Laboratories and small process plants that separate crystals or precipitates from liquid need a perforated basket for a benchtop filtering centrifuge, emptied from the top. The user lines it with a cloth bag sewn to suit, pours in slurry, spins it, and lifts the cake out by hand. One person takes the basket off to rinse and brush it, wipe it with 70% ethanol, or autoclave it at 121 °C. Nothing inside may cut the cloth. No liquid may reach the spindle's cone or thread, spinning or standing still with a full charge.

The machine exists. Its spindle turns anticlockwise seen from above. It ends in a 30° (included) cone, 40 mm at the large end and 36 mm long, then an M16 × 1.5 right-hand thread, 20 mm long. Two opposite drive dogs, 6 mm wide, reach out to 56 mm diameter; their ridged tops peak 5 mm below the cone's large end.

This is a premium product, 60 a year: safety and life come before price. The maker has a general metalworking shop with welding and finishing, and buys castings, mouldings, pressings and catalogue parts outside.

| Need | Target or limit |
|---|---|
| Speed | 3,000 rpm |
| Acceleration at the wall | at least 1,300 g |
| Charge held while spinning | at least 4 litres, up to 1.2 g/ml |
| Opening for hands | at least 200 mm |
| Strength, full charge, blocked cloth | mean stress at most yield / 2.5 |
| Balance | ISO 21940-11, G6.3 |
| Starting and braking torque | 5 N m |
| Fitting and removal | by hand, at most 8 N m |
| Mass complete | at most 9 kg |
| Liquid left after draining | at most 5 ml |
| Casing bore | 350 mm |
| Casing floor and lid | 90 mm below and 140 mm above the cone's large end |

## Design

## What 3,000 rpm asks of the wall

At 3,000 rpm the shaft turns at 314 rad/s. For 1,300 g the wall must stand at least 129 mm from the axis. I take a 300 mm bore, which gives 314² × 0.15 / 9.81 = 1,500 g and leaves room in the casing for the filtrate to fall.

The worst case is a full charge of 1.2 g/ml with the cloth blocked, so that it presses on the wall as a liquid. With the charge's inner surface at 117 mm radius, the pressure is 1,200 × 314² × (0.150² − 0.117²) / 2 = 0.52 MPa. The same pressure pushes the lip up with π × 1,200 × 314² × (0.150² − 0.117²)² / 4 = 7.2 kN.

## A raised middle instead of a flat floor

The simplest basket has a flat floor with a short boss on it. The floor would then lie about level with the spindle's cone, and the lid would leave 125 mm of depth: 3.6 litres with a 234 mm mouth. A 200 mm mouth or a 320 mm bore would win the volume back, but 4 litres at rest would stand at least 50 mm deep around a boss 34 mm high, and the spindle would depend on a seal under liquid.

So the floor hangs below the spindle's end and rises to it as a cone. The depth becomes 160 mm. The hub's top stands 90 mm above the floor's edge, and a full charge at rest stops about 7 mm below it. The cone's foot, at 107 mm radius, lies inside the spinning charge's inner surface, so it costs almost no capacity.

The lip leaves a 234 mm mouth. The ring of space under it holds 4.5 litres, or about 4.3 with a 1 mm cloth.

## Wall thickness and holes

A cup spun in one piece would need no seam and no floor weld, but its holes would have to be drilled on the round: 832 a basket, 50,000 a year. A flat sheet can be punched first, then rolled and butt welded.

I use stainless steel 304. It welds well and stands water, ethanol and steam. 316 resists chlorides better, but the stated cleaning brings little. The least yield is 205 MPa. The brief allows 82 MPa; I work to a third of yield, 68 MPa, because the hole edges see more than the mean.

The holes are 4 mm, 60 to a row, in two fields of seven rows 8.5 mm apart. Alternate rows are staggered, so holes in one column are 17 mm apart and 13 mm of metal remains between them. With a 3 mm wall:

- charge: 0.52 × 150 / 3 = 26 MPa
- the drilled wall's own mass: about 16 MPa
- between holes: 42 × 17 / 13 = about 55 MPa

Without the stagger only 4.5 mm in each 8.5 would remain, at 79 MPa. A 2 mm wall would carry about 72 MPa. A 4 mm wall would add 1.3 kg and break the mass limit.

The seam takes the place of one column of holes. A 15 × 3 mm hoop, shrunk on with 0.03 mm a side, adds section in the plain belt between the fields.

## Holding the lip against 7 kN

Turning the shell's own edge inward would shrink it from 300 to 234 mm, by 22%, and invite wrinkles. A separate ring, spun from 2 mm sheet, avoids that. Its skirt centres on a turned register, and its underside sits on the shell's coned top edge.

Eight 3 mm rivets alone would carry 7,200 / (8 × 7.5) = 120 MPa, about the yield in shear. A weld all round inside takes the load instead: 942 mm long, it sees a mean of under 8 MPa at a 1 mm throat; bending of the lip adds to that, and has to be worked out before release. The rivets hold the skirt to its register while the weld is laid and stay as a second hold. Their tails are fused and dressed flush, so that they can't cut the cloth.

## The foot, and the last of the liquid

The floor is spun from 3 mm sheet. It stops against a 1 mm step in the shell's foot, which leaves 2 mm of wall there. A band 20 mm high and almost 4 mm thick backs that thin part and gives the basket a base to stand on.

The lowest row of holes starts 8.5 mm above the floor's edge and would leave about a quarter of a litre. The floor therefore falls outward at 3° to two opposite weep holes, whose lower edges are 0.5 mm above it. About 2 ml stays.

## Seating, driving and releasing by hand

The hub carries a bore to match the spindle's cone. With 15° a side, the cone lets go as long as friction stays under tan 15° = 0.27, so no puller is needed.

Beneath the bore is a crown with twelve flared notches that meet in points. The basket drops onto the ridged dogs at any angle and turns 15° at most to find them. Two notches alone would leave the user feeling for the place with nearly 8 kg in hand.

The hub stands 2 mm above the cone's small end, so the clamp presses on the hub and never on the spindle. A plain nut would lose its load when the cone beds in by a few hundredths of a millimetre. A disc spring with 0.9 mm of travel keeps it: pressed flat it gives 2.1 kN. At a friction of 0.12, which also resists seating, the cone then holds 2,100 × 0.12 × 0.0152 / (sin 15° + 0.12 × cos 15°) = 10 N m, and the dogs stand behind it.

The nut is a closed cap with a 76 mm bar grip. I estimate 6 N m to flatten the spring on a greased thread, about 90 N at each side of the grip. The nut's skirt slides over an O-ring on the hub and squeezes it by 20%, which keeps cone and thread dry. Starting tightens the nut. Braking works the other way, but the nut's inertia is small and the O-ring and spring hold it.

## Making sixty a year

- **Shell:** punched, rolled, welded, expanded round; both ends turned in one set-up. This needs holes wider than the sheet is thick, and plain margins at the seam and under the rings.
- **Lip ring and floor:** spun, which needs generous radii, then turned where they fit.
- **Hoop and band:** rolled strip, welded, and bored to the shell's measured girth.
- **Hub and nut:** turned from bar, then milled.
- **Bought:** rivets, disc spring, and an EPDM O-ring, which stands steam and ethanol.

## Order of assembly

1. Drop the hot hoop over the shell and tack it.
2. Fit and tack the lip ring, drill through, set the rivets in opposite pairs, and weld inside through the open foot.
3. Weld the hub into the floor.
4. Fit the band, push the floor up to its step, weld both, and drill the weep holes.
5. Finish the hub's cone true to the shell, then the boss and groove true to the cone. Welding pulls things about, so these cuts come after the main welds.
6. Polish, balance, weld on the balance weight, passivate, and fit the O-ring.

## Check against the brief

| Target | Verdict |
|---|---|
| 1,300 g | met: 1,500 g |
| 4 litres | met: 4.5, about 4.3 with cloth |
| 200 mm opening | met: 234 mm |
| Yield / 2.5 (82 MPa) | to be tested: 55 MPa in a column, an estimated 65 on the diagonal; not shown for the lip's and floor's welds, whose bending must be added first |
| G6.3 | to be tested on every basket: 20 g mm per kg |
| 5 N m drive | met by calculation: 10 N m on the cone, dogs behind it |
| 8 N m by hand | to be tested: about 6 |
| 9 kg | met: 8.2 kg |
| 5 ml left | to be tested: about 2 ml |
| 350 mm casing | met: 314 mm, 18 mm clear a side |
| 90 mm below, 140 mm above | met: 75 and 119 mm |
| Dry spindle | to be tested: hub above the resting charge, O-ring sealed |
| Cloth not cut | to be tested: rivet tails dressed flush; the holes' inner edges are still drawn sharp and must be rounded |
| Water, ethanol, 121 °C | met: stainless steel and EPDM throughout |

Weak spots: the hole edges see an estimated 155 MPa at full speed with a full charge and blocked cloth, and their fatigue life is still to be calculated before any basket is sold. A stray 10 g at the wall pulls with 150 N, so loading must be even. Care alone isn't enough here, as a lopsided cake could shake the machine off its bench: before any basket is released, the machine must be known to cut its drive by itself when the basket runs out of balance. That need is missed so far. The machine's maker has to say whether it has such a cut-out, and the imbalance at which it must trip has to be worked out from what the spindle's bearings and the machine's feet can stand. The model doesn't have this cut-out yet. The laps under skirt and hoop need brushing. Bleach and hydrochloric acid pit 304 and must be kept away.

design.py (build123d, millimetres) builds the pieces and their assembly, and ends with product, the parts list, where each made piece names the folder of its shop programs. Its other words: bodies: what moves as one, the first standing still; joins: how the copies of a body hold; joints: a tree, each at 0 in the pose drawn; after: joints that move first; holds_by: the pair that keeps a setting, or hand, or load; lifts_off: kept on by its weight, or free to be pulled out; stops: copies that meet at the end of a range; order: each copy with the way it comes from, and how far; show: about six seconds of the product at work; stands: false if it is held, hung or bolted down; mounted: what a wall, door or bench holds; set: formed after fitting; comes_out: pulls right out; spins: how it spins; prop: only held or worked on; part_of: the larger machine; yearly: how many are made in a year; spec: the ratings, loads, sizes and flows of such a product.

FILE: design.py
"""Perforated basket of a top-discharge filtering centrifuge: 4.5 litres, 3000 rpm, 1500 g."""
from math import cos, degrees, radians, sin, tan

from build123d import *


# Shell. Heights count from the foot, angles from +x.
BORE_R = 150
DEPTH = 160
WALL = 3  # at top speed with a full charge, 56 MPa between the holes of a column and 65 on the diagonal
SHELL_R = BORE_R + WALL
SHELL_H = 183
HOLE_D = 4
HOLES_IN_ROW = 60
ROWS = 7  # in each of the two fields
ROW_PITCH = 8.5
ROW_START = 12  # from the middle of the hoop to the nearest row
SEAM_ANGLE = 18  # butt weld, dressed flush, in place of one column of holes
FLOOR_Z = SHELL_H - DEPTH
WEEP_Z = FLOOR_Z + 2.5  # two opposite holes, drilled through the wall and the floor's upper weld, drain the basket at rest
WEEP_ANGLES = (3, 183)

# Both ends of the shell are turned true before anything is fitted
REGISTER_R = 152.5  # centres the lip ring, which seats on the shell's coned top edge
REGISTER_Z = 167.2
SEAT_R = 151  # centres the floor, which stops against the step
LEAD_IN = 1
FIT = 0.05  # a side

# Middle hoop and bottom band, each bored to the shell's measured girth
HOOP_SHRINK = 0.03  # a side: it goes on hot
HOOP_Z = 96.5
HOOP_H = 15
HOOP_T = 3
TACKS = 8
TACK_L = 10
TACK_H = 1.2  # the tack welds' beads are lugs of the hoop that the torch fuses to the shell
TACK_ANGLE = 25
BAND_H = 20
BAND_R = 157
BAND_BEVEL = 1
EDGE = 0.5

# Lip ring
LIP_T = 2
LIP_SLOPE = 15
MOUTH_R = 117
MOUTH_ROUND = 0.8
SKIRT_Z = 167.5
SKIRT_R = 154
SKIRT_BORE_R = REGISTER_R + FIT  # bored after spinning
SKIRT_CORNER = 1
SHOULDER_BLEND = 2

# Rivets: JIS B 1213, 3 mm, round head
RIVETS = 8
RIVET_HOLE = 3.1
RIVET_HEAD_D = 5.7
RIVET_HEAD_H = 2.1
RIVET_Z = 175
RIVET_ANGLE = 2.5

# Balance weight: balancing sets its size and place on each basket, always between two holes; one case is drawn
WEIGHT_W = 7
WEIGHT_H = 12
WEIGHT_T = 1.5
WEIGHT_ANGLE = 225

# Floor: its cone lifts the hub's top above a full charge at rest; the fall leads liquor to the weep holes
FLOOR_R = SEAT_R - FIT
FLOOR_T = 3
FLOOR_FALL = 3
CONE_SLOPE = 45
CONE_FOOT_R = 107
CONE_BLEND = 30
LAND_H = 56
LAND_BLEND = 9
FLOOR_HOLE_R = 35

# Hub. Its heights count from the face that rests on the floor
HUB_Z = FLOOR_Z + LAND_H
SPIGOT_R = FLOOR_HOLE_R - FIT
SPIGOT_H = 7
FLANGE_R = 44
FLANGE_T = 3
NECK_SLOPE = 30
BOSS_R = 22.35
BOSS_H = 34
BOSS_BLEND = 6
NECK_H = FLANGE_T + (FLANGE_R - BOSS_R) * tan(radians(NECK_SLOPE))
HUB_TOP = HUB_Z + BOSS_H

# The machine's spindle end, the maker's own: a 30 degree cone, too steep to lock, a thread, and two ridged drive dogs
SPINDLE_R = 20
SPINDLE_STUB = 25
TAPER_SLOPE = 15
TAPER_L = 36
DRAW = 2  # the hub stands proud of the cone, so that the nut seats it
TAPER_Z = BOSS_H - DRAW - TAPER_L
THREAD_D = 16
THREAD_PITCH = 1.5  # right hand: the basket runs anticlockwise from above, so that starting and drag tighten the nut
THREAD_L = 20
DOG_R = 28
DOG_W = 6
DOG_H = 5
DOG_Z = -12  # foot of the ridge

# Crown under the hub: the notches' flares meet in points, so that the basket drops on the dogs at any angle
CROWN_R = 27
CROWN_BORE_R = SPINDLE_R + 0.2
CROWN_Z = -18
NOTCHES = 12
NOTCH_W = 6.3
NOTCH_DEPTH = 10
NOTCH_FLARE = 4

# O-ring 40 x 2.5 on the boss, squeezed 20% by the nut's skirt: it keeps cone, washer and thread dry, and brakes the nut
CORD = 2.5
GROOVE_R = 20.5
GROOVE_W = 3.3
GROOVE_Z = 28.5

# Spring washer: a disc spring DIN 2093 B, 2.15 high when free; pressed flat, it holds 2.1 kN as the cone beds in
SPRING_D = 31.5
SPRING_HOLE = 16.3
SPRING_T = 1.25

# Hand nut: a closed cap with a round collar and a bar grip. Its heights count from the face that bears on the washer
NUT_Z = HUB_TOP + SPRING_T
NUT_H = 30
COLLAR_R = 26
COLLAR_H = 5
RECESS_R = 22.5
RECESS_H = 12
RECESS_LEAD = 2.5
RECESS_SLOPE = 20
NUT_DEPTH = 19.5
CORE_D = THREAD_D - THREAD_PITCH
CORE_DEPTH = 23
DRILL_POINT = 118
GRIP_L = 76
GRIP_W = 24
GRIP_Z = 7  # from here its ends rise beyond the collar
GRIP_SLOPE = 30
GRIP_ROUND = 2
THREAD_TOP = HUB_TOP - DRAW + THREAD_L
NUT_OFF = round(360 * (THREAD_TOP - NUT_Z) / THREAD_PITCH)

RIVET_ANGLES = [RIVET_ANGLE + 360 * k / RIVETS for k in range(RIVETS)]
NOTCH_ANGLES = [360 * k / NOTCHES for k in range(NOTCHES)]


def rise(run, angle):
    return run * tan(radians(angle))


def outward(angle):
    return [cos(radians(angle)), sin(radians(angle)), 0]


def on_wall(radius, angle, z):
    """A place on a cylinder, with its z pointing outward."""
    return Rot(0, 0, angle) * Pos(radius, 0, z) * Rot(0, 90, 0)


def corner(sketch, r, z):
    return sketch.vertices().sort_by_distance((r, z, 0))[0]


def hole_rows():
    """Each row's height, and the angles of its holes from the seam."""
    step = 360 / HOLES_IN_ROW
    return [(HOOP_Z + side * (ROW_START + row * ROW_PITCH), [step * (k + row % 2 / 2) for k in range(HOLES_IN_ROW) if k or row % 2])
            for side in (-1, 1) for row in range(ROWS)]


def from_seam(angles):
    return [a - SEAM_ANGLE for a in angles]


def taper_r(z):
    """Radius of the cone at height z of the hub."""
    return SPINDLE_R - rise(z - TAPER_Z, TAPER_SLOPE)


def hub_bore():
    """Mouth of the crown, and both ends of the cone."""
    return [(CROWN_BORE_R, CROWN_Z), (CROWN_BORE_R, TAPER_Z - rise(CROWN_BORE_R - SPINDLE_R, 90 - TAPER_SLOPE)), (taper_r(BOSS_H), BOSS_H)]


def lip_face(skirt_r, lift=0):
    """Mouth, shoulder and skirt edge of the lip ring, on the under face that seats on the shell or lift above it."""
    seat_z = SHELL_H - SKIRT_Z + lift / cos(radians(LIP_SLOPE))
    return [*[(r, seat_z + rise(BORE_R - r, LIP_SLOPE)) for r in (MOUTH_R, skirt_r)], (skirt_r, 0)]


def floor_face(drop):
    """Hole, top of the cone, foot of the cone and rim of the floor, on its upper face or drop under it."""
    foot_z, rim_z = rise(BORE_R - CONE_FOOT_R, FLOOR_FALL), rise(BORE_R - FLOOR_R, FLOOR_FALL)
    land_r = CONE_FOOT_R - rise(LAND_H - foot_z, 90 - CONE_SLOPE)
    mitre, mitre_l = radians(CONE_SLOPE + FLOOR_FALL) / 2, drop / cos(radians(CONE_SLOPE - FLOOR_FALL) / 2)
    return [(FLOOR_HOLE_R, LAND_H - drop), (land_r - rise(drop, CONE_SLOPE / 2), LAND_H - drop),
            (CONE_FOOT_R - mitre_l * sin(mitre), foot_z - mitre_l * cos(mitre)), (FLOOR_R, rim_z - drop / cos(radians(FLOOR_FALL)))]


def make_shell():
    """The seam lies on +x."""
    top = REGISTER_R, SHELL_H - rise(REGISTER_R - BORE_R, LIP_SLOPE)
    with BuildPart() as shell:
        with BuildSketch(Plane.XZ) as section:
            Polygon((SEAT_R, 0), (SHELL_R, 0), (SHELL_R, REGISTER_Z), (REGISTER_R, REGISTER_Z), top,
                    (BORE_R, SHELL_H), (BORE_R, FLOOR_Z), (SEAT_R, FLOOR_Z), align=None)
            chamfer(corner(section, *top), LEAD_IN)
            chamfer(corner(section, SEAT_R, 0), EDGE)
        revolve(axis=Axis.Z)
        with Locations([on_wall(SHELL_R, a, RIVET_Z) for a in from_seam(RIVET_ANGLES)]):
            Hole(RIVET_HOLE / 2, depth=2 * WALL)
        with Locations([on_wall(SHELL_R, a, z) for z, angles in [*hole_rows(), (WEEP_Z, from_seam(WEEP_ANGLES))] for a in angles]):
            Hole(HOLE_D / 2, depth=2 * WALL)
    return shell.part


def make_lip_ring():
    outer, inner = lip_face(SKIRT_R, LIP_T), lip_face(SKIRT_BORE_R)
    with BuildPart() as ring:
        with BuildSketch(Plane.XZ) as section:
            Polygon(*inner, *outer[::-1], align=None)
            fillet(corner(section, *inner[1]), SKIRT_CORNER)
            fillet(corner(section, *outer[1]), SHOULDER_BLEND + LIP_T)
            fillet(section.vertices().group_by(Axis.X)[0], MOUTH_ROUND)
        revolve(axis=Axis.Z)
        with Locations([on_wall(SKIRT_R, a, RIVET_Z - SKIRT_Z) for a in RIVET_ANGLES]):
            Hole(RIVET_HOLE / 2, depth=2 * LIP_T)
    return ring.part


def make_middle_hoop():
    """The seam lies on +x, midway between two tacks."""
    bore, r = SHELL_R - HOOP_SHRINK, SHELL_R + HOOP_T
    with BuildPart() as hoop:
        with BuildSketch(Plane.XZ) as section:
            Polygon((bore, 0), (r, 0), (r, HOOP_H), (SHELL_R + EDGE + TACK_H, HOOP_H),
                    (SHELL_R + EDGE, HOOP_H + TACK_H), (bore, HOOP_H + TACK_H), align=None)
            chamfer(corner(section, bore, 0), EDGE)
            chamfer(section.vertices().group_by(Axis.X)[-1], EDGE)
        revolve(axis=Axis.Z)
        with BuildSketch(Plane.XY.offset(HOOP_H)):
            Circle(r)
            with PolarLocations(SHELL_R, TACKS, 180 / TACKS):
                Rectangle(HOOP_T + TACK_H, TACK_L, mode=Mode.SUBTRACT)
        extrude(amount=2 * TACK_H, mode=Mode.SUBTRACT)
    return hoop.part


def make_bottom_band():
    with BuildPart() as band:
        with BuildSketch(Plane.XZ) as section:
            with Locations((BAND_R, 0)):
                Rectangle(BAND_R - SHELL_R - FIT, BAND_H, align=(Align.MAX, Align.MIN))
            chamfer(corner(section, BAND_R, BAND_H), BAND_BEVEL)
            chamfer([corner(section, BAND_R, 0), corner(section, SHELL_R, BAND_H)], EDGE)
        revolve(axis=Axis.Z)
    return band.part


def make_floor():
    upper, lower = floor_face(0), floor_face(FLOOR_T)
    with BuildPart() as floor:
        with BuildSketch(Plane.XZ) as section:
            Polygon(*lower, *upper[::-1], align=None)
            fillet(corner(section, *upper[1]), LAND_BLEND)
            fillet(corner(section, *lower[1]), LAND_BLEND - FLOOR_T)
            fillet(corner(section, *upper[2]), CONE_BLEND)
            fillet(corner(section, *lower[2]), CONE_BLEND + FLOOR_T)
            chamfer([corner(section, *upper[0]), corner(section, *upper[3])], EDGE)
        revolve(axis=Axis.Z)
    return floor.part


def make_hub():
    """The flange rests on the floor at z = 0; the bore takes the spindle's cone, and any two opposite notches its dogs."""
    half = NOTCH_W / 2
    with BuildPart() as hub:
        with BuildSketch(Plane.XZ) as section:
            Polygon((CROWN_R, CROWN_Z), (CROWN_R, -SPIGOT_H), (SPIGOT_R, -SPIGOT_H), (SPIGOT_R, 0), (FLANGE_R, 0), (FLANGE_R, FLANGE_T),
                    (BOSS_R, NECK_H), (BOSS_R, BOSS_H), *hub_bore()[::-1], align=None)
            fillet(corner(section, BOSS_R, NECK_H), BOSS_BLEND)
            chamfer([corner(section, SPIGOT_R, -SPIGOT_H), corner(section, BOSS_R, BOSS_H)], LEAD_IN)
            with Locations((GROOVE_R, GROOVE_Z)):
                Rectangle(CORD, GROOVE_W, align=(Align.MIN, Align.CENTER), mode=Mode.SUBTRACT)
        revolve(axis=Axis.Z)
        with BuildSketch(*[Plane.YZ.rotated((0, 0, a)) for a in NOTCH_ANGLES]):
            with Locations((0, CROWN_Z)):
                Rectangle(NOTCH_W, NOTCH_DEPTH, align=(Align.CENTER, Align.MIN))
                Polygon((-half - NOTCH_FLARE, 0), (half + NOTCH_FLARE, 0), (half, NOTCH_FLARE), (-half, NOTCH_FLARE), align=None)
        extrude(amount=SPIGOT_R, mode=Mode.SUBTRACT)
    return hub.part


def make_balance_weight():
    with BuildPart() as weight:
        with BuildSketch(Plane.XZ):
            with Locations((SHELL_R, 0)):
                Rectangle(WEIGHT_T, WEIGHT_H, align=Align.MIN)
        revolve(axis=Axis.Z, revolution_arc=degrees(WEIGHT_W / SHELL_R))
    return weight.part


def make_hand_nut():
    """It bears on the spring washer at z = 0; the grip lies along x."""
    blank_r = GRIP_L / 2 + 2 * GRIP_ROUND
    with BuildPart() as nut:
        with BuildSketch(Plane.XY.offset(COLLAR_H)):
            Circle(blank_r)
        extrude(amount=-COLLAR_H - RECESS_H)
        with BuildSketch(Plane.XY.offset(COLLAR_H)):
            SlotOverall(GRIP_L, GRIP_W)
        grip = extrude(amount=NUT_H - COLLAR_H)
        fillet(grip.edges().filter_by(Plane.XY), GRIP_ROUND)
        with BuildSketch(Plane.XZ) as section:
            Polygon((COLLAR_R, -RECESS_H), (COLLAR_R, GRIP_Z), (blank_r, GRIP_Z + rise(blank_r - COLLAR_R, GRIP_SLOPE)), (blank_r, NUT_H),
                    (0, NUT_H), (0, CORE_DEPTH + rise(CORE_D / 2, 90 - DRILL_POINT / 2)), (CORE_D / 2, CORE_DEPTH), (CORE_D / 2, NUT_DEPTH),
                    (THREAD_D / 2, NUT_DEPTH), (THREAD_D / 2, 0), (RECESS_R, 0), (RECESS_R, RECESS_LEAD - RECESS_H),
                    (RECESS_R + rise(RECESS_LEAD, RECESS_SLOPE), -RECESS_H), align=None)
            chamfer(corner(section, COLLAR_R, -RECESS_H), EDGE)
        revolve(axis=Axis.Z, mode=Mode.INTERSECT)
    return nut.part


def make_rivet():
    """As set: the shank is upset to fill its hole, and ends flush inside, so that it can't cut the filter cloth."""
    grip = SKIRT_R - BORE_R
    dome = (RIVET_HEAD_D ** 2 / 4 + RIVET_HEAD_H ** 2) / (2 * RIVET_HEAD_H)
    with BuildPart() as rivet:
        with BuildSketch(Plane.XZ):
            with BuildLine():
                Polyline((0, RIVET_HEAD_H), (0, -grip), (RIVET_HOLE / 2, -grip), (RIVET_HOLE / 2, 0), (RIVET_HEAD_D / 2, 0))
                RadiusArc((0, RIVET_HEAD_H), (RIVET_HEAD_D / 2, 0), dome)
            make_face()
        revolve(axis=Axis.Z)
    return rivet.part


def make_o_ring():
    """As stretched into its groove."""
    with BuildPart() as ring:
        Torus(GROOVE_R + CORD / 2, CORD / 2)
    return ring.part


def make_spring_washer():
    with BuildPart() as spring:
        with BuildSketch():
            Circle(SPRING_D / 2)
            Circle(SPRING_HOLE / 2, mode=Mode.SUBTRACT)
        extrude(amount=SPRING_T)
    return spring.part


def make_spindle():
    """The end of the machine's spindle, in the hub's heights."""
    top, half = TAPER_Z + TAPER_L, DOG_W / 2
    with BuildPart() as spindle:
        with BuildSketch(Plane.XZ) as section:
            Polygon((0, TAPER_Z - SPINDLE_STUB), (SPINDLE_R, TAPER_Z - SPINDLE_STUB), (SPINDLE_R, TAPER_Z), (taper_r(top), top),
                    (THREAD_D / 2, top), (THREAD_D / 2, top + THREAD_L), (0, top + THREAD_L), align=None)
            chamfer(corner(section, THREAD_D / 2, top + THREAD_L), LEAD_IN)
        revolve(axis=Axis.Z)
        with BuildSketch(Plane.YZ):
            with Locations((0, DOG_Z)):
                Polygon((-half, -DOG_H), (half, -DOG_H), (half, 0), (0, half), (-half, 0), align=None)
        extrude(amount=DOG_R, both=True)
    return spindle.part


if __name__ == "__main__":
    rivet = make_rivet()
    assembly = Compound(children=[
        Location((0, 0, 0), SEAM_ANGLE) * make_shell(),  # Shell-1
        Location((0, 0, SKIRT_Z)) * make_lip_ring(),  # Lip ring-1
        Location((0, 0, HOOP_Z - HOOP_H / 2), TACK_ANGLE + 180 / TACKS) * make_middle_hoop(),  # Middle hoop-1
        Location((0, 0, 0), SEAM_ANGLE + 180) * make_bottom_band(),  # Bottom band-1
        Location((0, 0, FLOOR_Z)) * make_floor(),  # Floor-1
        Location((0, 0, HUB_Z)) * make_hub(),  # Hub-1
        Location((0, 0, REGISTER_Z - WEIGHT_H), WEIGHT_ANGLE - degrees(WEIGHT_W / 2 / SHELL_R)) * make_balance_weight(),  # Balance weight-1
        *[on_wall(SKIRT_R, a, RIVET_Z) * rivet for a in RIVET_ANGLES],  # Rivet
        Location((0, 0, HUB_Z + GROOVE_Z)) * make_o_ring(),  # O-ring-1
        Location((0, 0, HUB_TOP)) * make_spring_washer(),  # Spring washer-1
        Location((0, 0, NUT_Z)) * make_hand_nut(),  # Hand nut-1
        Location((0, 0, HUB_Z)) * make_spindle(),  # Spindle-1
    ])

STEEL = "stainless steel 304"
BRIGHT = {"finish": "stainless steel"}
UP, DOWN = [0, 0, 1], [0, 0, -1]
WELDED = ["Shell", "Lip ring", "Middle hoop", "Bottom band", "Floor", "Hub", "Balance weight"]
RIVET_COPIES = [f"Rivet-{k + 1}" for k in range(RIVETS)]
BASKET = [*[f"{name}-1" for name in WELDED], *RIVET_COPIES, "O-ring-1"]
THREAD = {"d": THREAD_D, "pitch": THREAD_PITCH}
WASHER_OFF = THREAD_TOP - HUB_TOP
SEAT_OFF = THREAD_TOP - HUB_Z - CROWN_Z
RIM_Z = SKIRT_Z + lip_face(SKIRT_R, LIP_T)[0][1]
RIM = [MOUTH_R + 5, 0, RIM_Z - 2]
GRIP = [0, GRIP_W / 2, NUT_Z + NUT_H - 10]
WASHER_EDGE = [SPRING_D / 2, 0, HUB_TOP + SPRING_T / 2]
BASKET_N = 76
NUT_TORQUE = 6000
SEAL_TORQUE = 1000
NUT_HELD_BY = [["Hand nut-1", "O-ring-1"], "Spring washer-1", "the greased thread"]
NUT_RUN = [[220, SEAL_TORQUE], [900, SEAL_TORQUE], [1250, 50], [NUT_OFF, 30]]  # off the spring, off the O-ring, then free

product = {
    "name": "Perforated centrifuge basket, top discharge",
    "yearly": 60,
    "part_of": "benchtop batch filtering centrifuge",
    "pieces": {
        **{name: {"folder": name.lower().replace(" ", "_"), "material": STEEL, **BRIGHT} for name in WELDED},
        "Hand nut": {"folder": "hand_nut", "material": STEEL, **BRIGHT,
                     "threads": [{"male": False, **THREAD, "from": [0, 0, 0], "to": [0, 0, NUT_DEPTH]}]},
        "Rivet": {"bought": "round head rivet JIS B 1213 3 x 5, stainless", "material": STEEL, **BRIGHT, "set": True},
        "O-ring": {"bought": "O-ring ISO 3601 40 x 2.5, EPDM 70", "material": "rubber EPDM", "finish": "black rubber"},
        "Spring washer": {"bought": "disc spring DIN 2093 B 31.5 x 16.3 x 1.25, stainless", "material": "stainless spring steel 301", **BRIGHT},
        # The mate that hub and nut fit: it belongs to the machine, and does not come with the basket
        "Spindle": {"bought": "the machine's spindle end", "prop": True, "material": "stainless steel 420", **BRIGHT,
                    "threads": [{"male": True, **THREAD, "from": [0, 0, BOSS_H - DRAW], "to": [0, 0, THREAD_TOP - HUB_Z]}]},
    },
    "bodies": {"spindle": ["Spindle-1"], "basket": BASKET, "washer": ["Spring washer-1"], "nut": ["Hand nut-1"]},
    # In use the machine's bearings hold the spindle; taken off, the basket stands on its band
    "stands": False,
    "mounted": ["Spindle-1"],
    # The beads of the welds, but for the hoop's tacks, are not drawn
    "joins": [
        ["Middle hoop-1", "Shell-1", "press"],  # shrunk on
        ["Middle hoop-1", "Shell-1", "weld"],  # TIG tacks on its upper edge
        ["Lip ring-1", "Shell-1", "weld"],  # TIG fillet all round inside, laid through the open foot: it takes the charge's 7 kN of lift
        *[[copy, "Shell-1", "weld"] for copy in RIVET_COPIES],  # each upset tail is TIG fused to the bore and dressed flush, which seals its hole
        ["Hub-1", "Floor-1", "weld"],  # TIG fillets all round, at flange and spigot
        ["Bottom band-1", "Shell-1", "weld"],  # TIG all round, at both edges, once band and floor are both tacked
        ["Floor-1", "Shell-1", "weld"],  # TIG fillets all round, below and above
        ["Balance weight-1", "Shell-1", "weld"],  # TIG all round
    ],
    "joints": [
        {"name": "nut", "type": "screw", "on": "spindle", "moves": "nut", "at": [0, 0, NUT_Z], "axis": UP,
         "pitch": THREAD_PITCH, "range": [0, NUT_OFF], "comes_out": True, "holds_by": ["Hand nut-1", "O-ring-1"]},
        {"name": "washer", "type": "slide", "on": "basket", "moves": "washer", "at": [0, 0, HUB_TOP], "axis": UP,
         "range": [0, WASHER_OFF], "lifts_off": True, "comes_out": True, "after": {"nut": NUT_OFF}},
        # The nut presses the hub on the cone; with the nut off, the basket lifts off by hand
        {"name": "seat", "type": "slide", "on": "spindle", "moves": "basket", "at": [0, 0, HUB_Z], "axis": UP,
         "range": [0, SEAT_OFF], "lifts_off": True, "comes_out": True, "after": {"nut": NUT_OFF}, "holds_by": ["Hub-1", "Spindle-1"]},
    ],
    "stops": [{"joint": "seat", "at": 0, "between": ["Hub-1", "Spindle-1"]},
              {"joint": "nut", "at": 0, "between": ["Hand nut-1", "Spring washer-1"]}],
    "spins": {"axis": UP, "at": [0, 0, 0]},
    "order": [
        {"group": "basket", "steps": [
            {"put": ["Shell-1"]},
            {"put": ["Middle hoop-1"], "from": UP, "travel": 100},
            {"put": ["Lip ring-1"], "from": UP, "travel": 30},
            *[{"put": [RIVET_COPIES[k]], "from": outward(RIVET_ANGLES[k]), "travel": 10} for k in (0, 4, 2, 6, 1, 5, 3, 7)],
            {"put": ["Bottom band-1"], "from": DOWN, "travel": 30},
            {"group": "floor", "steps": [{"put": ["Floor-1"]}, {"put": ["Hub-1"], "from": UP, "travel": 30}]},
            {"put": ["@floor"], "from": DOWN, "travel": 120},
            {"put": ["Balance weight-1"], "from": outward(WEIGHT_ANGLE), "travel": 10},
            {"put": ["O-ring-1"], "from": UP, "travel": 100}]},
        {"put": ["Spindle-1"]},
        {"put": ["@basket"], "from": UP, "travel": 200},
        *[{"put": [copy], "from": UP, "travel": 120} for copy in ("Spring washer-1", "Hand nut-1")],
    ],
    "show": [{"move": {"spin": 1080}, "seconds": 6}],
    "spec": {
        "size": [2 * BAND_R, 2 * BAND_R, RIM_Z], "grams": 8200, "rpm": 3000, "rcf": 1500,
        "wetted": [*BASKET, "Hand nut-1"], "meets": ["water", "ethanol", "autoclave"], "range_c": [0, 121],
        "mates": [["Hand nut-1", "M16x1.5"]],  # no standard labware fits the basket
        "loads": [{"on": "Floor-1", "newtons": 55, "way": DOWN}, {"in": "Shell-1", "bar": 8.8}],
        "flows": [{"of": "water", "in": [0, 0, SHELL_H], "out": [0, -SHELL_R + 0.5, HOOP_Z + ROW_START], "bore": HOLE_D}],
        "acts": [
            {"act": "seat the basket", "joint": "seat", "from": SEAT_OFF, "to": 0, "grip": "Lip ring-1", "at": RIM, "hold": "Spindle-1",
             "by": ["its weight"], "curve": [[SEAT_OFF, -BASKET_N], [0, -BASKET_N]], "source": "worked"},
            {"act": "lay the washer on", "joint": "washer", "from": WASHER_OFF, "to": 0, "grip": "Spring washer-1", "at": WASHER_EDGE,
             "hold": "Lip ring-1", "by": ["its weight"], "curve": [[WASHER_OFF, -0.06], [0, -0.06]], "source": "worked"},
            {"act": "rotor fix", "joint": "nut", "from": NUT_OFF, "to": 0, "grip": "Hand nut-1", "at": GRIP, "hold": "Lip ring-1",
             "by": NUT_HELD_BY, "curve": [*NUT_RUN[::-1], [0, NUT_TORQUE]], "source": "worked"},
            {"act": "turn the rim to check for rubbing", "mate": "spindle", "from": 0, "to": 360, "grip": "Lip ring-1", "at": RIM,
             "by": ["the machine's bearings and seal"], "curve": [[0, 400], [10, 250], [360, 250]], "source": "estimated"},
            {"act": "line with the bag", "mate": "filter bag", "from": DEPTH, "to": 0, "at": RIM, "hold": "Lip ring-1",
             "by": ["stiffness of the cloth"], "curve": [[DEPTH, 2], [20, 4], [0, 10]], "source": "estimated"},
            {"act": "peel the bag in and take out the cake", "mate": "filter bag", "from": 0, "to": DEPTH, "at": RIM, "hold": "Lip ring-1",
             "by": ["suction of the wet cloth", "weight of the cake"], "curve": [[0, 0], [10, 70], [30, 55], [DEPTH, 55]], "source": "estimated"},
            {"act": "undo the nut", "joint": "nut", "from": 0, "to": NUT_OFF, "grip": "Hand nut-1", "at": GRIP, "hold": "Lip ring-1",
             "by": NUT_HELD_BY, "curve": [[0, 0.8 * NUT_TORQUE], *NUT_RUN], "source": "worked"},
            {"act": "take the washer off", "joint": "washer", "from": 0, "to": WASHER_OFF, "grip": "Spring washer-1", "at": WASHER_EDGE,
             "hold": "Lip ring-1", "by": ["its weight"], "curve": [[0, 0.06], [WASHER_OFF, 0.06]], "source": "worked"},
            {"act": "lift", "joint": "seat", "from": 0, "to": SEAT_OFF, "grip": "Lip ring-1", "at": RIM, "hold": "Spindle-1",
             "by": ["its weight"], "curve": [[0, BASKET_N], [SEAT_OFF, BASKET_N]], "source": "worked"},
        ],
    },
}
